Subject: Ladder for museum displays and film sets

Hello,

We supply museums, film productions and collectors. We want a new wooden climbing ladder that looks as if it was dug out of an old mine shaft: hand-hewn, crooked and blackened, its upper part a ruin with broken steps and traces of lost ones. No metal or modern fastening may show. We expect to sell 12 a year, and they must look alike, because two may appear in one scene.

Somebody will always climb it. The lowest four steps must be whole, and each must carry one person of 100 kg. Leave at least 350 mm between the sides at those steps. The first may be no more than 800 mm above the floor, and the gaps between steps no more than 650 mm. Broken steps higher up will be grabbed, so they must stand a 200 N pull at their very ends.

It will lean at 75 degrees to the floor, both sides resting on a beam or loft edge 2.85 m up the ladder from its feet. The site ties it there with its own rope. Overall it should be 4 to 5 m long, no wider than 800 mm, and no more than 30 kg, so that two people can carry it in.

It lives indoors, in heated galleries and damp studios. When the wood shrinks, site staff must be able to tighten the ladder with ordinary hand tools and no spare parts.

Price matters moderately: this is a middle-range piece, not a one-off sculpture. Our maker is a small joinery whose router takes nothing longer than 3 m, and 12 a year won't pay for special tooling.

Regards

The designer's answer:

**A ruin that has to carry a person**

Two products share one frame here. Up to the fourth step it is a working ladder; above that it is scenery that people will pull on. I letter the rungs a to f from the foot. Rungs a to d span both rails. The left rail breaks off just above the beam, so e and f hang from the right rail alone.

The load cases are 1,000 N on any whole rung, and 200 N at the tip of a broken one in any direction. At 75 degrees a climber also bends the rails between floor and beam with 1,000 × sin 15° = 259 N. The third case is slow: wood that shrinks and loosens its joints.

I place the rungs at 705, 1,240, 1,790, 2,380, 2,970 and 3,470 mm up the rails. The short rail ends at about 2,960 mm, through the empty mortise of the broken fifth rung. That mortise starts 67 mm above the beam line, so the beam still bears on solid wood.

**Crooked, yet all alike**

Natural poles would give the look for nothing. But every pole bends differently, so each joint would be fitted by hand and no two ladders would match. Straight planks with a roughened surface would match, but would not look hewn. I rout a crooked outline from kiln-dried oak plank, as facets blended by 200 mm arcs. At each rung the outline runs straight and square to the rung, to give its shoulder a flat seat.

The backs stay flat. They lie on the router table, they rest on the beam, and they carry two 8 mm index holes per length, so every set-up starts from the same pins. Left so, they would give the ladder away from behind. The last set-up therefore routs slanting hewing marks 1.5 mm deep across them, clear of the beam, rungs and scarf, and stained oak plugs fill the holes. The front tapers from 70 mm deep at the foot to 55 mm at the top. Long edges are rounded to 8 mm. The rear 50 mm of each sole is cut at 15 degrees to lie flat on the floor.

For strength I put the whole 259 N on one rail at rung c: 259 × 1.79 × 1.06 / 2.85 = 172 Nm. The long rail there is 62 × 64 mm with a 24 mm mortise through it, which leaves about 38,000 mm³ and 4.5 MPa. Graded oak has a characteristic strength of 30 MPa, before any safety factor. The crooks cut across the grain and may bring that down to about 20, which is still ample.

**A 4.5 m rail on a 3 m table**

The short rail fits the table in one piece. The long one does not, and shortening it to 3 m would miss the 4 m minimum. So it is two lengths glued together. A half lap would leave only half the rail's width at each shoulder. A scarf of 1 in 9, 440 mm long, leaves all but a 6 mm tip. It fits between the seats of d and e, and keeps all four climbed joints in the lower length. Two bought 8 × 40 mm beech dowels, hidden inside, stop the halves sliding under the clamps.

**Joints that can be tightened again**

Lashed rungs can roll underfoot. Glued blind tenons cannot roll, but once shrinkage opens them nobody on site can close them. I choose rectangular tenons through the rails, with wedges outside them at a and d.

At a to d each mortise is 24 × 45 mm and its tenon 0.2 mm smaller, a knock-in fit. The step load goes from the tenon to the mortise floor, not through the wedge. The wedge passes through a hole in the projecting tenon, bears on the rail's outer face, and pulls the shoulder against the inner face. The hole starts 3 mm inside the rail, so the wedge always tightens on the rail and not on the hole's inner wall.

The slope is 7 degrees. A steeper wedge takes up more per blow but is easier to shake loose. If oak moves about 0.8 % over a season, a 77 mm rail loses 0.6 mm, and 5 mm of drive recovers that. A move from a damp studio to a heated gallery can cost about 2 %, or 1.5 mm: that takes 13 mm of drive, and there is room for 15. The wedges are 80 mm long, so head and tail stand clear of the rail and can be struck from either side.

Only a and d need wedges outside the rails. They stop the rails spreading, and b and c are trapped between by their shoulders.

Those wedges close the shoulders, but not the play a tenon gains in its mortise as it shrinks in height: 0.8 % of 45 mm is 0.36 mm. So a slim top wedge sits above each tenon of a to d, driven from the rail's outer face, and presses the tenon onto the mortise floor. The mortises grow taller for it only towards that face, as the pared shoulders barely cover them on the inner one. At 5 degrees, 0.36 mm takes about 4 mm of drive, and the 0.9 mm of such a move about 10; there is room for 12.

**Rungs, whole and broken**

The worst whole rung is d, 416 mm between the rails. Taken as simply supported, it sees 1,000 × 0.416 / 4 = 104 Nm. A 32 mm round would reach 32 MPa and fail the 30 MPa limit. At 38 mm it is about 19 MPa. The rungs flare to tall shoulders, which resist racking.

Rungs e and f are cantilevers. Rung f reaches 350 mm from the rail, so 200 N gives 70 Nm at its tenon. The worn-looking 18 × 28 mm section that shows outside would reach about 53 MPa there. Inside the rail the tenon is therefore 26 × 38 mm nominal, about 3,880 mm³ the weak way: 18 MPa. With a reach of 500 mm, the 250 N I use as a design load would bring it to 32 MPa, above the graded value. Both rungs droop 10 degrees toward their free ends and have no wedge, so they are glued in; otherwise they could slide out over people's heads.

**Making and assembly**

Everything except the dowels is routed oak. Mortises are milled from both sides, so their corners keep a 6 mm radius and the tenon edges are rounded to suit. The same cutter steps out the sloping room for the top wedges. Rungs are shaped with a ball cutter from front and back, which rules out undercuts. Wedges come from thin strip with the grain lengthwise. One of them carries a splinter, for the look. Black stain and oil go on everything except joint faces and soles, because oil would cost the wedges and feet their grip.

The two dowels are glued into the lower length, then the scarf is glued and clamped. Rungs e and f are glued into the long rail. Rungs a to d are knocked in from the inside, the short rail slides over their four free tenons, and any twist is sighted out. The four wedges outside the rails are driven dry from the front, the splintered one with a drift, and then the eight top wedges from either side. All are tapped again in that order after the first loading. Last, the plugs are glued into the backs.

**Check against the brief**

- Length 4 to 5 m: met, 4.5 m.
- Width 800 mm: met, about 660 mm from the left end of d to the right end of a.
- Mass 30 kg: met, about 34.5 litres of oak at 0.75 kg, or 26 kg.
- First step 800 mm: met, about 700 mm above the floor.
- Gaps 650 mm: met, 500 to 590 mm. That is about twice a modern ladder's spacing, the price of the old look, and it makes a long stride.
- Clear width 350 mm: met, 392 to 416 mm at the whole rungs.
- 100 kg on each whole step: not shown yet. About 19 MPa against 30 leaves a factor of 1.5 for hard steps, load duration and scatter. A sum with those factors must settle it before release, or the rungs' waists must grow. Each ladder is also loaded rung by rung before it leaves.
- 200 N on the broken ends: open until the same sum is done for f's tenon, at 18 MPa against 30, and still to be tested. At the 250 N design load it reaches 250 × 0.35 / 3.88 = 23 MPa, or about 25 when a slanting pull bends the tenon both ways. Rung f still needs clear, straight-grained stock. Neither broken rung is a step.
- Lean and beam: met, with bevelled heels and flat backs. On the long rail the beam crosses the upper end of the scarf, so that glue line must be sound. The rope is essential: the ladder's own weight holds it with only about 120 Nm, so some 80 N at 1.5 m would pull it over.
- Tightening on site: met for a to d, if the wedges hold, but not for e and f. Their glued joints have nothing to drive, so each needs a wedge and a locking oak peg before release, which aren't in the model yet. With a mallet and a drift, the four wedges outside the rails close the shoulders, and the top wedges take up the height that the tenons of a to d lose. Those eight add to the price. Whether they and the 7 degree wedges stay put when the frame is twisted is to be tested.
- No metal or modern fastening showing: met. The scarf leaves a fine line under the stain.
- Hewn, ruined look: met, with crooked rails, two broken rungs and three empty mortises. From behind, hewing marks break up the flat backs and plugs hide the six round index holes, which costs some router time.
- Alike, 3 m table, no special tooling: met. The longest piece is the short rail, at about 2.96 m.
- Price: open, not costed. Timber and the joinery's hours have to be priced for 12 a year.

The splinter on the wedge at d is rated for nothing.

design.py (build123d, millimetres) builds the pieces and their assembly, and ends with product, the parts list, where each made piece names the folder of its shop programs. Its other words: bodies: what moves as one, the first standing still; joins: how the copies of a body hold; joints: a tree, each at 0 in the pose drawn; holds_by: the pair that keeps a setting, or hand, or load; order: each copy with the way it comes from, and how far; show: about six seconds of the product at work; stands: false if it is held, hung or bolted down; mounted: what a wall, door or bench holds; comes_out: pulls right out; carries: the load of its use; yearly: how many are made in a year; spec: the ratings, loads, sizes and flows of such a product.

FILE: design.py
"""Hand-hewn pole ladder with wedged through-tenons: an as-found replica in black-stained oak."""
import math

from build123d import *


# The ladder's own frame: x across, z up the rails from the feet, the rails' flat backs on y = 0.
LEAN = 15  # from upright
A, B, C, D, E, F = 705, 1240, 1790, 2380, 2970, 3470
SLANT = 10  # rungs e and f droop toward their broken ends

# Rails. Rows are height: (left face, right face).
DEPTH, TAPER = 70, 1 / 300  # depth at the foot, and how it thins upward
EDGE_R = 8  # worn edges of the sides
HEEL = 50  # so much of each sole, from the back, is bevelled to lie flat on the floor
CROOK_R = 200  # blends one hewn facet into the next
SHORT = {0: (-180, -110), 170: (-206, -131), 440: (-228, -151), A: (-249, -172), 1000: (-243, -169),
         B: (-234, -158), 1500: (-241, -166), C: (-237, -161), 2110: (-253, -183), D: (-265, -194),
         2720: (-272, -201), 2980: (-293, -216)}
LONG = {0: (187, 254), 260: (214, 279), 520: (228, 291), A: (220, 285), 910: (213, 277), B: (244, 313),
        1420: (249, 316), C: (243, 305), 2180: (233, 290), D: (222, 281), 2600: (198, 258), E: (151, 209),
        3130: (137, 193), 3250: (126, 173), F: (105, 159), 3690: (75, 133), 3980: (53, 113), 4180: (31, 95),
        4240: (21, 73), 4370: (-16, 55), 4440: (-10, 39), 4520: (-19, 24)}
BREAK_R = 11  # a break keeps the cutter's radius
SHORT_BREAK = [(-310, 2945), (-284, 2962), (-244, 2957), (-231, 2941), (-200, 2930)]
LONG_BREAK = [(-40, 4475), (-2, 4500), (50, 4484)]
CRACKS = [(3505, 4, 4), (3360, 2, 15)]
FIFTH = 2940  # the short rail broke through this mortise
EMPTY = (3970, 4490)  # mortises of the two lost rungs, the last at the break
# Two blind holes in the back of each length locate it on pins while it is mortised and tapered
INDEX = {"short": (170, 2720), "lower": (260, 2180), "upper": (3130, 4180)}
INDEX_D, INDEX_DEEP = 8, 10
PLUG_L = 9  # a plug hides each of these holes, with room for glue behind it
# Shallow hewing marks across the backs, clear of the rungs, index holes, scarf and beam
MARKS = {"short": (100, 260, 360, 450, 590, 820, 905, 1040, 1130, 1350, 1430, 1560, 1670, 1900, 2000, 2075, 2230, 2490, 2600),
         "lower": (90, 350, 470, 560, 800, 920, 1010, 1120, 1340, 1460, 1540, 1660, 1890, 1980, 2080, 2270),
         "upper": (3050, 3220, 3310, 3570, 3650, 3780, 3870, 4070, 4290)}
MARK_R, MARK_DEEP, MARK_SLANT = 200, 1.5, 12
# The long rail outruns the router's table, so it is two lengths in a glued 1 in 9 scarf with blunt tips
SCARF = [(-100, 2460), (224, 2460), (215, 2900), (400, 2900)]
SCARF_GAP = (0.1, 0.2)  # glue line on the splay, and at the tips
DOWELS = (2625, 2705)  # heights of the blind dowels that locate the scarf
DOWEL_D, DOWEL_L, DOWEL_CHAMFER = 8, 40, 1
DOWEL_ROOM = 1  # for glue, beyond each end of a dowel

# Joints. Sections are (thick, high).
STOUT = (24, 45)  # mortises of a to d
SLIM = (26, 38)  # mortises above them, where a tenon alone carries its rung
WORN = (18, 28)  # what stands in the open of e's and f's tenons
SEAT = {STOUT: 110, SLIM: 80}  # length of rail hewn square to a rung, for its shoulder and wedge
TENON_R = 6  # tenon edges suit the routed mortise's corners
ROOT_R = 3  # fillet at a tenon's root, and the mortise's lead-in that clears it
PLAY = 0.2  # a tenon is this much under its mortise, and is knocked home
EYE = 24  # side of a wedge's square hole, at the front
EYE_R = 3  # corners of the holes, edges of the wedges, and the lead-in of their tails
DRAW = 3  # a hole starts this far inside the rail, so the wedge can tighten
WEDGE_L, WEDGE_SLOPE = 80, 7  # head and tail stand clear of the rail, for the mallet
WEDGE_PLAY = 0.5  # a wedge is thinner than its hole, so it cannot split the tenon
# A slim top wedge, driven from the rail's outer face, presses each tenon of a to d onto its mortise's floor
TOP_L, TOP_WIDE, TOP_TIP, TOP_SLOPE = 45, 10, 3, 5
TOP_IN, TOP_ROOM = 28, 41  # how far it stands in the rail, and how deep its slot is, for driving it on
TOP_SLOT = 22  # side of the slot's section, whose lower part lies in the mortise
TOP_SEATS = [(rail, z) for z in (A, B, C, D) for rail in (LONG, SHORT)]
SLIVER = [(-10, 0), (13, -49), (19, -49), (0, 0)]  # splinter on d's right wedge, from the corner of its head
SLIVER_THICK, SLIVER_ROOT_R, SLIVER_TIP_R = 12, 7, 2.5

# Rungs. Rows are x: (underside, top); a to d lie about the ladder's middle, e and f run from their shoulder.
THICK = {STOUT: 38, SLIM: 36}  # of the body, which is round at its waist
LAND = 2  # flat left between the rounds
BODY = {
    A: {SHORT[A][1]: (-34, 39), -150: (-30, 37), -112: (-22, 25), -40: (-21, 18), 80: (-20, 19), 165: (-26, 22), LONG[A][0]: (-42, 33)},
    B: {SHORT[B][1]: (-43, 33), -122: (-46, 33), -70: (-30, 22), 0: (-20, 20), 100: (-16, 24), 175: (-25, 29), 222: (-36, 41), LONG[B][0]: (-37, 42)},
    C: {SHORT[C][1]: (-45, 32), -130: (-39, 30), -80: (-26, 19), 20: (-21, 19), 110: (-18, 22), 175: (-25, 28), 220: (-39, 40), LONG[C][0]: (-39, 43)},
    D: {SHORT[D][1]: (-37, 32), -155: (-33, 29), -95: (-23, 22), 0: (-19, 21), 100: (-25, 25), 160: (-36, 31), 198: (-43, 38), LONG[D][0]: (-37, 41)},
    E: {-330: (-19, 19), -220: (-18, 19), -145: (-16, 21), -70: (-16, 23), 0: (-25, 28)},
    F: {-250: (-67, -11), -190: (-57, -10), -130: (-44, -5), -70: (-31, 8), 0: (-26, 27)},
}
PROUD = {A: (55, 60), B: (8, 19), C: (-2, 16), D: (51, 48), E: (None, 80), F: (None, 36)}  # tenons beyond the left and right rail
NECKED = {A: (-1,), B: (-1, 1), C: (1,), D: (-1, 1)}  # the left (-1) and right (1) shoulders whose corners are pared off
NECK, PARE = 58, 20  # height left of such a shoulder, and how far back its 45 degree cuts run
TRIM = 2  # a tenon is this much longer until its end is shaped
TIP_R = 6  # a rung's end keeps the cutter's radius
BLUNT = [(-8, -26), (0, -13), (0, 13), (-8, 26)]  # a tenon's end, from its tip
POINTED = [(-36, -25), (-13, -15), (2, 2), (-10, 17), (-36, 25)]  # the left end of a
STUMP = (-350, -37)  # what is left of f's free tenon: its end, and the height of its middle
RUNG_BREAK = {E: [(-222, -24), (-248, -8), (-266, -6), (-288, 3), (-324, 8), (-302, 26)],
              F: [(-269, -58), (-301, -46), (-333, -44), (STUMP[0], -35), (-327, -16)]}
SPLINTER = {E: [(-220, 19), (-325, 3)], F: [(-260, 10), (-355, 3)]}  # a broken end thins out: (x, half its thickness)


def depth(z):
    return DEPTH - TAPER * z


def tenon_of(z):
    return STOUT if z <= FIFTH else SLIM


def slant_of(z):
    return 0 if z <= FIFTH else SLANT


def face_x(rail, z, side):
    """Where a rail's left (0) or right (1) face lies at height z."""
    low, high = max(k for k in rail if k <= z), min(k for k in rail if k > z)
    return rail[low][side] + (rail[high][side] - rail[low][side]) * (z - low) / (high - low)


def through(rail, z):
    """Length of the mortise at height z."""
    return (face_x(rail, z, 1) - face_x(rail, z, 0)) / math.cos(math.radians(slant_of(z)))


def mouth(rail, z):
    """The middle of a mortise on the rail's inner face; x runs through the rail."""
    if rail is SHORT:
        return Location((face_x(rail, z, 1), -depth(z) / 2, z), (0, 0, 180))
    return Location((face_x(rail, z, 0), -depth(z) / 2, z), (0, -slant_of(z), 0))


def top_place(rail, z):
    """Where a top wedge enters the rail, on its tenon; x points outward."""
    return mouth(rail, z) * Pos(through(rail, z), 0, (STOUT[1] - PLAY) / 2)


def top_rise(x):
    """Height of a top wedge, at x from the rail's outer face."""
    return TOP_TIP + (x + TOP_IN) * math.tan(math.radians(TOP_SLOPE))


def top_slot(rail, z):
    """The middle of a top wedge's slot at its inner end; x runs out along the sloping roof."""
    return top_place(rail, z) * Pos(0, 0, top_rise(0)) * Rot(0, -TOP_SLOPE, 0) * Pos(-TOP_ROOM, 0, -TOP_SLOT / 2)


def rail_plan(rail):
    """The crooked outline, with a straight seat at each rung."""
    sides = [], []
    for z, row in rail.items():
        if z in BODY:
            seat = SEAT[tenon_of(z)]
            for side, x in zip(sides, (through(rail, z), 0) if rail is SHORT else (0, through(rail, z))):
                ends = [(mouth(rail, z) * Pos(x, 0, up)).position for up in (-seat / 2, seat / 2)]
                side += [(end.X, end.Z) for end in ends]
        else:
            for side, x in zip(sides, row):
                side.append((x, z))
    with BuildSketch(Plane.XZ) as plan:
        with BuildLine():
            for side in sides:
                FilletPolyline(side, radius=CROOK_R)
            for end in (0, -1):
                Line(sides[0][end], sides[1][end])
        make_face()
    return plan.sketch


def beyond(points, radius, way):
    """All that lies past a line of points, in the direction way."""
    first, last = Vector(points[0]), Vector(points[-1])
    with BuildSketch(Plane.XZ) as waste:
        with BuildLine():
            FilletPolyline(points, radius=radius)
            Polyline(last, last + Vector(way), first + Vector(way), first)
        make_face()
    return waste.sketch


def rail_cuts(name):
    """What is cut off the ends of each length of rail."""
    up, down = (0, max(LONG)), (0, -max(LONG))
    return {"short": [beyond(SHORT_BREAK, BREAK_R, up)],
            "lower": [beyond(SCARF, BREAK_R, up)],
            "upper": [Pos(-SCARF_GAP[0], 0, SCARF_GAP[1]) * beyond(SCARF, BREAK_R, down), beyond(LONG_BREAK, BREAK_R, up)]}[name]


def middle_x(rail, z):
    return (face_x(rail, z, 0) + face_x(rail, z, 1)) / 2


def index_place(rail, z):
    return Location((middle_x(rail, z), 0, z), (90, 0, 0))


def plug_places():
    """Where the index holes' plugs go, two to each length of rail."""
    return [index_place(SHORT if name == "short" else LONG, z) * Pos(0, 0, PLUG_L / 2) for name in INDEX for z in INDEX[name]]


def mark_place(rail, z):
    return Location((middle_x(rail, z), MARK_R - MARK_DEEP, z), (0, 90 + MARK_SLANT, 0))


def dowel_place(z):
    return Location((middle_x(LONG, z), -depth(z) / 2, z), (0, 90, 0))


def crack_place(z, slant):
    return Location((middle_x(LONG, z), -depth(z), z), (0, -slant, 0))


def hewn_rail(name, rail, mortises):
    cuts, plan = rail_cuts(name), rail_plan(rail)
    with BuildPart() as part:
        extrude(plan, amount=DEPTH + 1, dir=(0, -1, 0))
        split(bisect_by=Plane((0, -DEPTH, 0), z_dir=(0, 1, -TAPER)))
        broad = [face for face in part.faces() if abs(face.normal_at().Y) > 0.9]
        fillet([edge for face in broad for edge in face.edges() if 1 < edge.center().Z < max(rail) - 1], EDGE_R)
        split(bisect_by=Plane((0, -HEEL, 0), z_dir=Vector(0, 0, 1).rotate(Axis.X, LEAN)))
        for cut in cuts:
            extrude(cut, amount=2 * DEPTH, both=True, mode=Mode.SUBTRACT)
        for z in mortises:
            plane = Plane(mouth(rail, z) * Plane.YZ.location)
            with BuildSketch(plane):
                RectangleRounded(*tenon_of(z), TENON_R)
            extrude(amount=2 * DEPTH, both=True, mode=Mode.SUBTRACT)
            if z in BODY:  # lead-in
                with BuildSketch(plane.offset(-1)):
                    RectangleRounded(*(size + 2 * (ROOT_R + 1) for size in tenon_of(z)), TENON_R + ROOT_R + 1)
                extrude(amount=ROOT_R + 2, taper=45, mode=Mode.SUBTRACT)
            if z <= D:  # room for the top wedge
                with BuildSketch(Plane(top_slot(rail, z) * Plane.YZ.location)):
                    RectangleRounded(TOP_SLOT, TOP_SLOT, TENON_R)
                extrude(amount=2 * DEPTH, mode=Mode.SUBTRACT)
        with Locations(*(index_place(rail, z) for z in INDEX[name])):
            Cylinder(INDEX_D / 2, 2 * INDEX_DEEP, mode=Mode.SUBTRACT)
        with Locations(*(mark_place(rail, z) for z in MARKS[name])):
            Cylinder(MARK_R, 2 * DEPTH, mode=Mode.SUBTRACT)
        if rail is LONG:
            with Locations(*map(dowel_place, DOWELS)):
                Cylinder(DOWEL_D / 2, DOWEL_L + 2 * DOWEL_ROOM, mode=Mode.SUBTRACT)
    return part.part


def make_short_rail():
    return hewn_rail("short", SHORT, (A, B, C, D, FIFTH))


def make_long_rail_lower():
    return hewn_rail("lower", LONG, (A, B, C, D))


def make_long_rail_upper():
    rail = hewn_rail("upper", LONG, (E, F, *EMPTY))
    with BuildPart() as part:
        add(rail)
        for z, deep, slant in CRACKS:
            with BuildSketch(Plane(crack_place(z, slant) * Plane.YZ.location)):
                RegularPolygon(deep, 4)
            extrude(amount=DEPTH, both=True, mode=Mode.SUBTRACT)
    return part.part


def rung_plan(z):
    """The outline of a rung's body, from shoulder to shoulder."""
    with BuildSketch(Plane.XZ) as plan:
        with BuildLine():
            under, top = (Spline([(x, row[side]) for x, row in BODY[z].items()]) for side in (0, 1))
            for end in (0, 1):
                Line(under @ end, top @ end)
        make_face()
    return plan.sketch


def tenons(z):
    """Each tenon of a rung as (x of its shoulder, height of its middle, way it points, length, section)."""
    (left, right), start, end = PROUD[z], min(BODY[z]), max(BODY[z])
    fit, inside = [size - PLAY for size in tenon_of(z)], through(LONG, z)
    if z <= D:
        return [(end, 0, 1, inside + right + TRIM, fit), (start, 0, -1, through(SHORT, z) + left + TRIM, fit)]
    found = [(end, 0, 1, inside, fit), (end + inside, 0, 1, right + TRIM, WORN)]
    if z == F:
        found.append((start, STUMP[1], -1, start - STUMP[0] + TRIM, WORN))
    return found


def pared_corners(z):
    """The corners that are cut off a rung's shoulders."""
    with BuildSketch(Plane.XZ) as corners:
        for way in NECKED[z]:
            x = max(BODY[z]) if way > 0 else min(BODY[z])
            Polygon((x + way, NECK / 2 - 1), (x + way, NECK / 2 + PARE), (x - way * PARE, NECK / 2 + PARE), align=None)
        mirror(about=Plane.XZ)
    return corners.sketch


def rung_cuts(z):
    """What is cut off each end of a rung: a break, or the corners of a tenon and its shoulder."""
    ends = {}
    for x, _, way, length, _ in tenons(z):
        tip = POINTED if (z, way) == (A, -1) else BLUNT
        ends[way] = [(x + way * (length - TRIM + along), up) for along, up in tip]
    if z in RUNG_BREAK:
        ends[-1] = RUNG_BREAK[z]
    cuts = [beyond(points, TIP_R, (way * 2 * DEPTH, 0)) for way, points in ends.items()]
    return [*cuts, pared_corners(z)] if z in NECKED else cuts


def wedge_seats(z):
    """Where a rung's wedges bear on the rails, in the rung's frame; x points outward."""
    return [Pos(LONG[z][1], 0, 0), Pos(SHORT[z][0], 0, 0) * Rot(0, 180, 0)] if z in (A, D) else []


def wedge_width(y):
    """From the rail's face to the sloped wall, at y from the tenon's middle."""
    return EYE - DRAW - (y + (STOUT[0] - PLAY) / 2) * math.tan(math.radians(WEDGE_SLOPE))


def wedge_plan(start=0):
    """A wedge, or its hole: straight at x = start, sloped opposite."""
    head, tail = -WEDGE_L / 2, WEDGE_L / 2
    with BuildSketch() as plan:
        Polygon((wedge_width(head), head), (wedge_width(tail), tail), (start, tail), (start, head), align=None)
    return plan.sketch


def tapered_prism(start, high):
    plan = wedge_plan(start)
    with BuildPart() as part:
        extrude(plan, amount=high / 2, both=True)
        fillet([edge for edge in part.edges() if edge.center().Y > -1 and abs(edge.center().Z) > 1], EYE_R)
    return part.part


def hewn_rung(z):
    thick, hole = THICK[tenon_of(z)], tapered_prism(-DRAW, EYE)
    cuts, plan = rung_cuts(z), rung_plan(z)
    with BuildPart() as part:
        extrude(plan, amount=thick / 2, both=True)
        fillet(part.edges().filter_by(GeomType.BSPLINE), (thick - LAND) / 2)
        for x, middle, way, reach, section in tenons(z):
            with BuildSketch(Plane.YZ.offset(x)):
                with Locations((0, middle)):
                    RectangleRounded(*section, TENON_R - PLAY / 2)
            extrude(amount=way * reach)
            shoulder = min(part.faces().filter_by(Plane.YZ), key=lambda face: abs(face.center().X - x))
            fillet(shoulder.inner_wires()[0].edges(), ROOT_R)
        for cut in cuts:
            extrude(cut, amount=thick, both=True, mode=Mode.SUBTRACT)
        if z in SPLINTER:
            root, tip = SPLINTER[z]
            with BuildSketch():
                Polygon(tip, root, (root[0], thick), (tip[0], thick), align=None)
                mirror(about=Plane.XZ)
            extrude(amount=2 * DEPTH, both=True, mode=Mode.SUBTRACT)
        for seat in wedge_seats(z):
            add(seat * hole, mode=Mode.SUBTRACT)
    return part.part


def make_rung_a():
    return hewn_rung(A)


def make_rung_b():
    return hewn_rung(B)


def make_rung_c():
    return hewn_rung(C)


def make_rung_d():
    return hewn_rung(D)


def make_rung_e():
    return hewn_rung(E)


def make_rung_f():
    return hewn_rung(F)


def make_wedge():
    return tapered_prism(0, EYE - WEDGE_PLAY)


def sliver_plan():
    """The wedge with a splinter that runs on from the outer corner of its head."""
    plan, corner = wedge_plan(), Vector(wedge_width(-WEDGE_L / 2), -WEDGE_L / 2)
    with BuildSketch() as sliver:
        add(plan)
        Polygon(*(corner + Vector(point) for point in SLIVER), align=None)
        fillet(sliver.vertices().sort_by_distance(corner + Vector(SLIVER[0]))[0], SLIVER_ROOT_R)
        fillet(sliver.vertices().group_by(Axis.Y)[0], SLIVER_TIP_R)
    return sliver.sketch


def make_splintered_wedge():
    wedge, plan = make_wedge(), sliver_plan()
    with BuildPart() as part:
        add(wedge)
        extrude(plan, amount=SLIVER_THICK / 2, both=True)
    return part.part


def make_top_wedge():
    tip, head = -TOP_IN, TOP_L - TOP_IN
    with BuildPart() as part:
        with BuildSketch(Plane.XZ):
            Polygon((tip, 0), (head, 0), (head, top_rise(head)), (tip, top_rise(tip)), align=None)
        extrude(amount=TOP_WIDE / 2, both=True)
    return part.part


def make_index_plug():
    with BuildPart() as part:
        Cylinder(INDEX_D / 2, PLUG_L)
    return part.part


def make_dowel():
    with BuildPart() as part:
        Cylinder(DOWEL_D / 2, DOWEL_L)
        chamfer(part.edges().filter_by(GeomType.CIRCLE), DOWEL_CHAMFER)
    return part.part


def rung_place(z):
    return mouth(LONG, z) * Pos(-max(BODY[z]), 0, 0)


# Leaning, the ladder stands flat on the bevelled heels of its rails.
POSE = Location((0, 0, -HEEL * math.sin(math.radians(LEAN))), (-LEAN, 0, 0))

if __name__ == "__main__":
    wedge, dowel = make_wedge(), make_dowel()
    top_wedge, plug = make_top_wedge(), make_index_plug()
    assembly = Compound(children=[
        POSE * make_short_rail(),  # Short rail-1
        POSE * make_long_rail_lower(),  # Long rail lower-1
        POSE * make_long_rail_upper(),  # Long rail upper-1
        *[POSE * dowel_place(z) * dowel for z in DOWELS],  # Scarf dowel
        POSE * rung_place(A) * make_rung_a(),  # Rung a-1
        POSE * rung_place(B) * make_rung_b(),  # Rung b-1
        POSE * rung_place(C) * make_rung_c(),  # Rung c-1
        POSE * rung_place(D) * make_rung_d(),  # Rung d-1
        POSE * rung_place(E) * make_rung_e(),  # Rung e-1
        POSE * rung_place(F) * make_rung_f(),  # Rung f-1
        *[POSE * rung_place(A) * seat * wedge for seat in wedge_seats(A)],  # Wedge
        POSE * rung_place(D) * wedge_seats(D)[1] * wedge,  # Wedge-3
        POSE * rung_place(D) * wedge_seats(D)[0] * make_splintered_wedge(),  # Splintered wedge-1
        *[POSE * top_place(rail, z) * top_wedge for rail, z in TOP_SEATS],  # Top wedge
        *[POSE * place * plug for place in plug_places()],  # Index plug
    ])


def leaning(x, y, z):
    """A direction of the ladder's own frame, as it leans."""
    return list(Vector(x, y, z).rotate(Axis.X, -LEAN))


LEFT, RIGHT = [-1, 0, 0], [1, 0, 0]
FRONT, BACK = leaning(0, -1, 0), leaning(0, 1, 0)
DROOP = leaning(-math.cos(math.radians(SLANT)), 0, -math.sin(math.radians(SLANT)))
WHOLE_RUNGS = [f"Rung {letter}-1" for letter in "abcd"]
MADE = ["Short rail", "Long rail lower", "Long rail upper", *(f"Rung {letter}" for letter in "abcdef"), "Wedge", "Splintered wedge",
        "Top wedge", "Index plug"]
FINISH = "#383b3a stained oak"  # black stain under oil; joint faces and soles stay bare, for their grip and glue
GRAB = 250  # newtons: a hand pulling at the very end of a broken rung, which is no step
# joint: (wedge, rung, height, seat)
DRIVEN = {"wedge a right": ("Wedge-1", "Rung a-1", A, 0), "wedge a left": ("Wedge-2", "Rung a-1", A, 1),
          "wedge d right": ("Splintered wedge-1", "Rung d-1", D, 0), "wedge d left": ("Wedge-3", "Rung d-1", D, 1)}
# joint: (wedge, rung, seat, way out)
TOPPED = {f"top wedge {letter} {side}": (f"Top wedge-{n + 1}", f"Rung {letter}-1", TOP_SEATS[n], way)
          for n, (letter, side, way) in enumerate((letter, *out) for letter in "abcd" for out in (("right", RIGHT), ("left", LEFT)))}

product = {
    "name": "Hand-hewn pole ladder, as-found replica",
    "yearly": 12,
    "pieces": {
        **{name: {"folder": name.lower().replace(" ", "_"), "material": "oak", "finish": FINISH} for name in MADE},
        "Scarf dowel": {"bought": "wood dowel 8 x 40, beech, fluted", "material": "beech", "finish": "beech", "grams": 1.3},
    },
    "bodies": {"frame": [], **{name: [wedge] for name, (wedge, *_) in {**DRIVEN, **TOPPED}.items()}},
    "joins": [
        ["Long rail upper-1", "Long rail lower-1", "glue"],
        *[[f"Scarf dowel-{n}", f"Long rail {half}-1", "glue"] for n in (1, 2) for half in ("lower", "upper")],
        # The broken rungs have no second rail, and hang over people's heads.
        ["Rung e-1", "Long rail upper-1", "glue"], ["Rung f-1", "Long rail upper-1", "glue"],
        *[[f"Index plug-{2 * n + half}", f"{rail}-1", "glue"] for n, rail in enumerate(MADE[:3]) for half in (1, 2)],
    ],
    # The four wedges are driven dry, the splintered one with a drift; friction keeps them, and a tap from behind frees the frame once the top wedges are drawn.
    # Each is wedged between its rung and the rail, and can go 15 past 0 as the wood shrinks, a top wedge 12
    "joints": [{"name": name, "type": "slide", "on": "frame", "moves": name, "axis": FRONT, "range": [0, WEDGE_L],
                "at": list((POSE * rung_place(z) * wedge_seats(z)[seat]).position), "comes_out": True, "holds_by": [wedge, rung]}
               for name, (wedge, rung, z, seat) in DRIVEN.items()]
    + [{"name": name, "type": "slide", "on": "frame", "moves": name, "axis": way, "range": [0, TOP_L],
        "at": list((POSE * top_place(*seat)).position), "comes_out": True, "holds_by": [wedge, rung]}
       for name, (wedge, rung, seat, way) in TOPPED.items()],

    "order": [
        {"put": ["Long rail lower-1"]},
        {"put": ["Scarf dowel-1", "Scarf dowel-2"], "from": LEFT, "travel": 50},
        {"put": ["Long rail upper-1"], "from": LEFT, "travel": 100},
        {"put": ["Rung e-1", "Rung f-1"], "from": DROOP, "travel": 150},
        {"put": WHOLE_RUNGS, "from": LEFT, "travel": 150},
        {"put": ["Short rail-1"], "from": LEFT, "travel": 160},
        {"put": [wedge for wedge, *_ in DRIVEN.values()], "from": FRONT, "travel": 100},
        *[{"put": [wedge for wedge, *_, out in TOPPED.values() if out == way], "from": way, "travel": 60} for way in (RIGHT, LEFT)],
        {"put": [f"Index plug-{n}" for n in range(1, 7)], "from": BACK, "travel": 30},
    ],
    "show": [{"move": {**dict.fromkeys(DRIVEN, 50), **dict.fromkeys(TOPPED, 30)}, "seconds": 2},
             *({"move": {name: 0}, "seconds": 1} for name in DRIVEN), {"move": dict.fromkeys(TOPPED, 0), "seconds": 1}],
    "carries": [{"on": [rung], "newtons": 1000} for rung in WHOLE_RUNGS],  # one person, on one whole rung at a time
    "spec": {"grams": 26000,
             "loads": [{"on": rung, "newtons": GRAB, "way": way, "at": list((POSE * rung_place(z) * Pos(x, 0, up)).position)}
                       for rung, z, (x, up) in (("Rung e-1", E, min(RUNG_BREAK[E])), ("Rung f-1", F, min(RUNG_BREAK[F])))
                       for way in (FRONT, [0, 0, -1])]},
    # The building holds it, as it does any leaning ladder: both rails lie on a beam or a loft's edge, 2850 up from the feet,
    # and are tied off there with the site's rope. Loose, or on the long rail's tip alone, it falls at a tug
    "stands": False,
    "mounted": ["Short rail-1", "Long rail upper-1"],
}
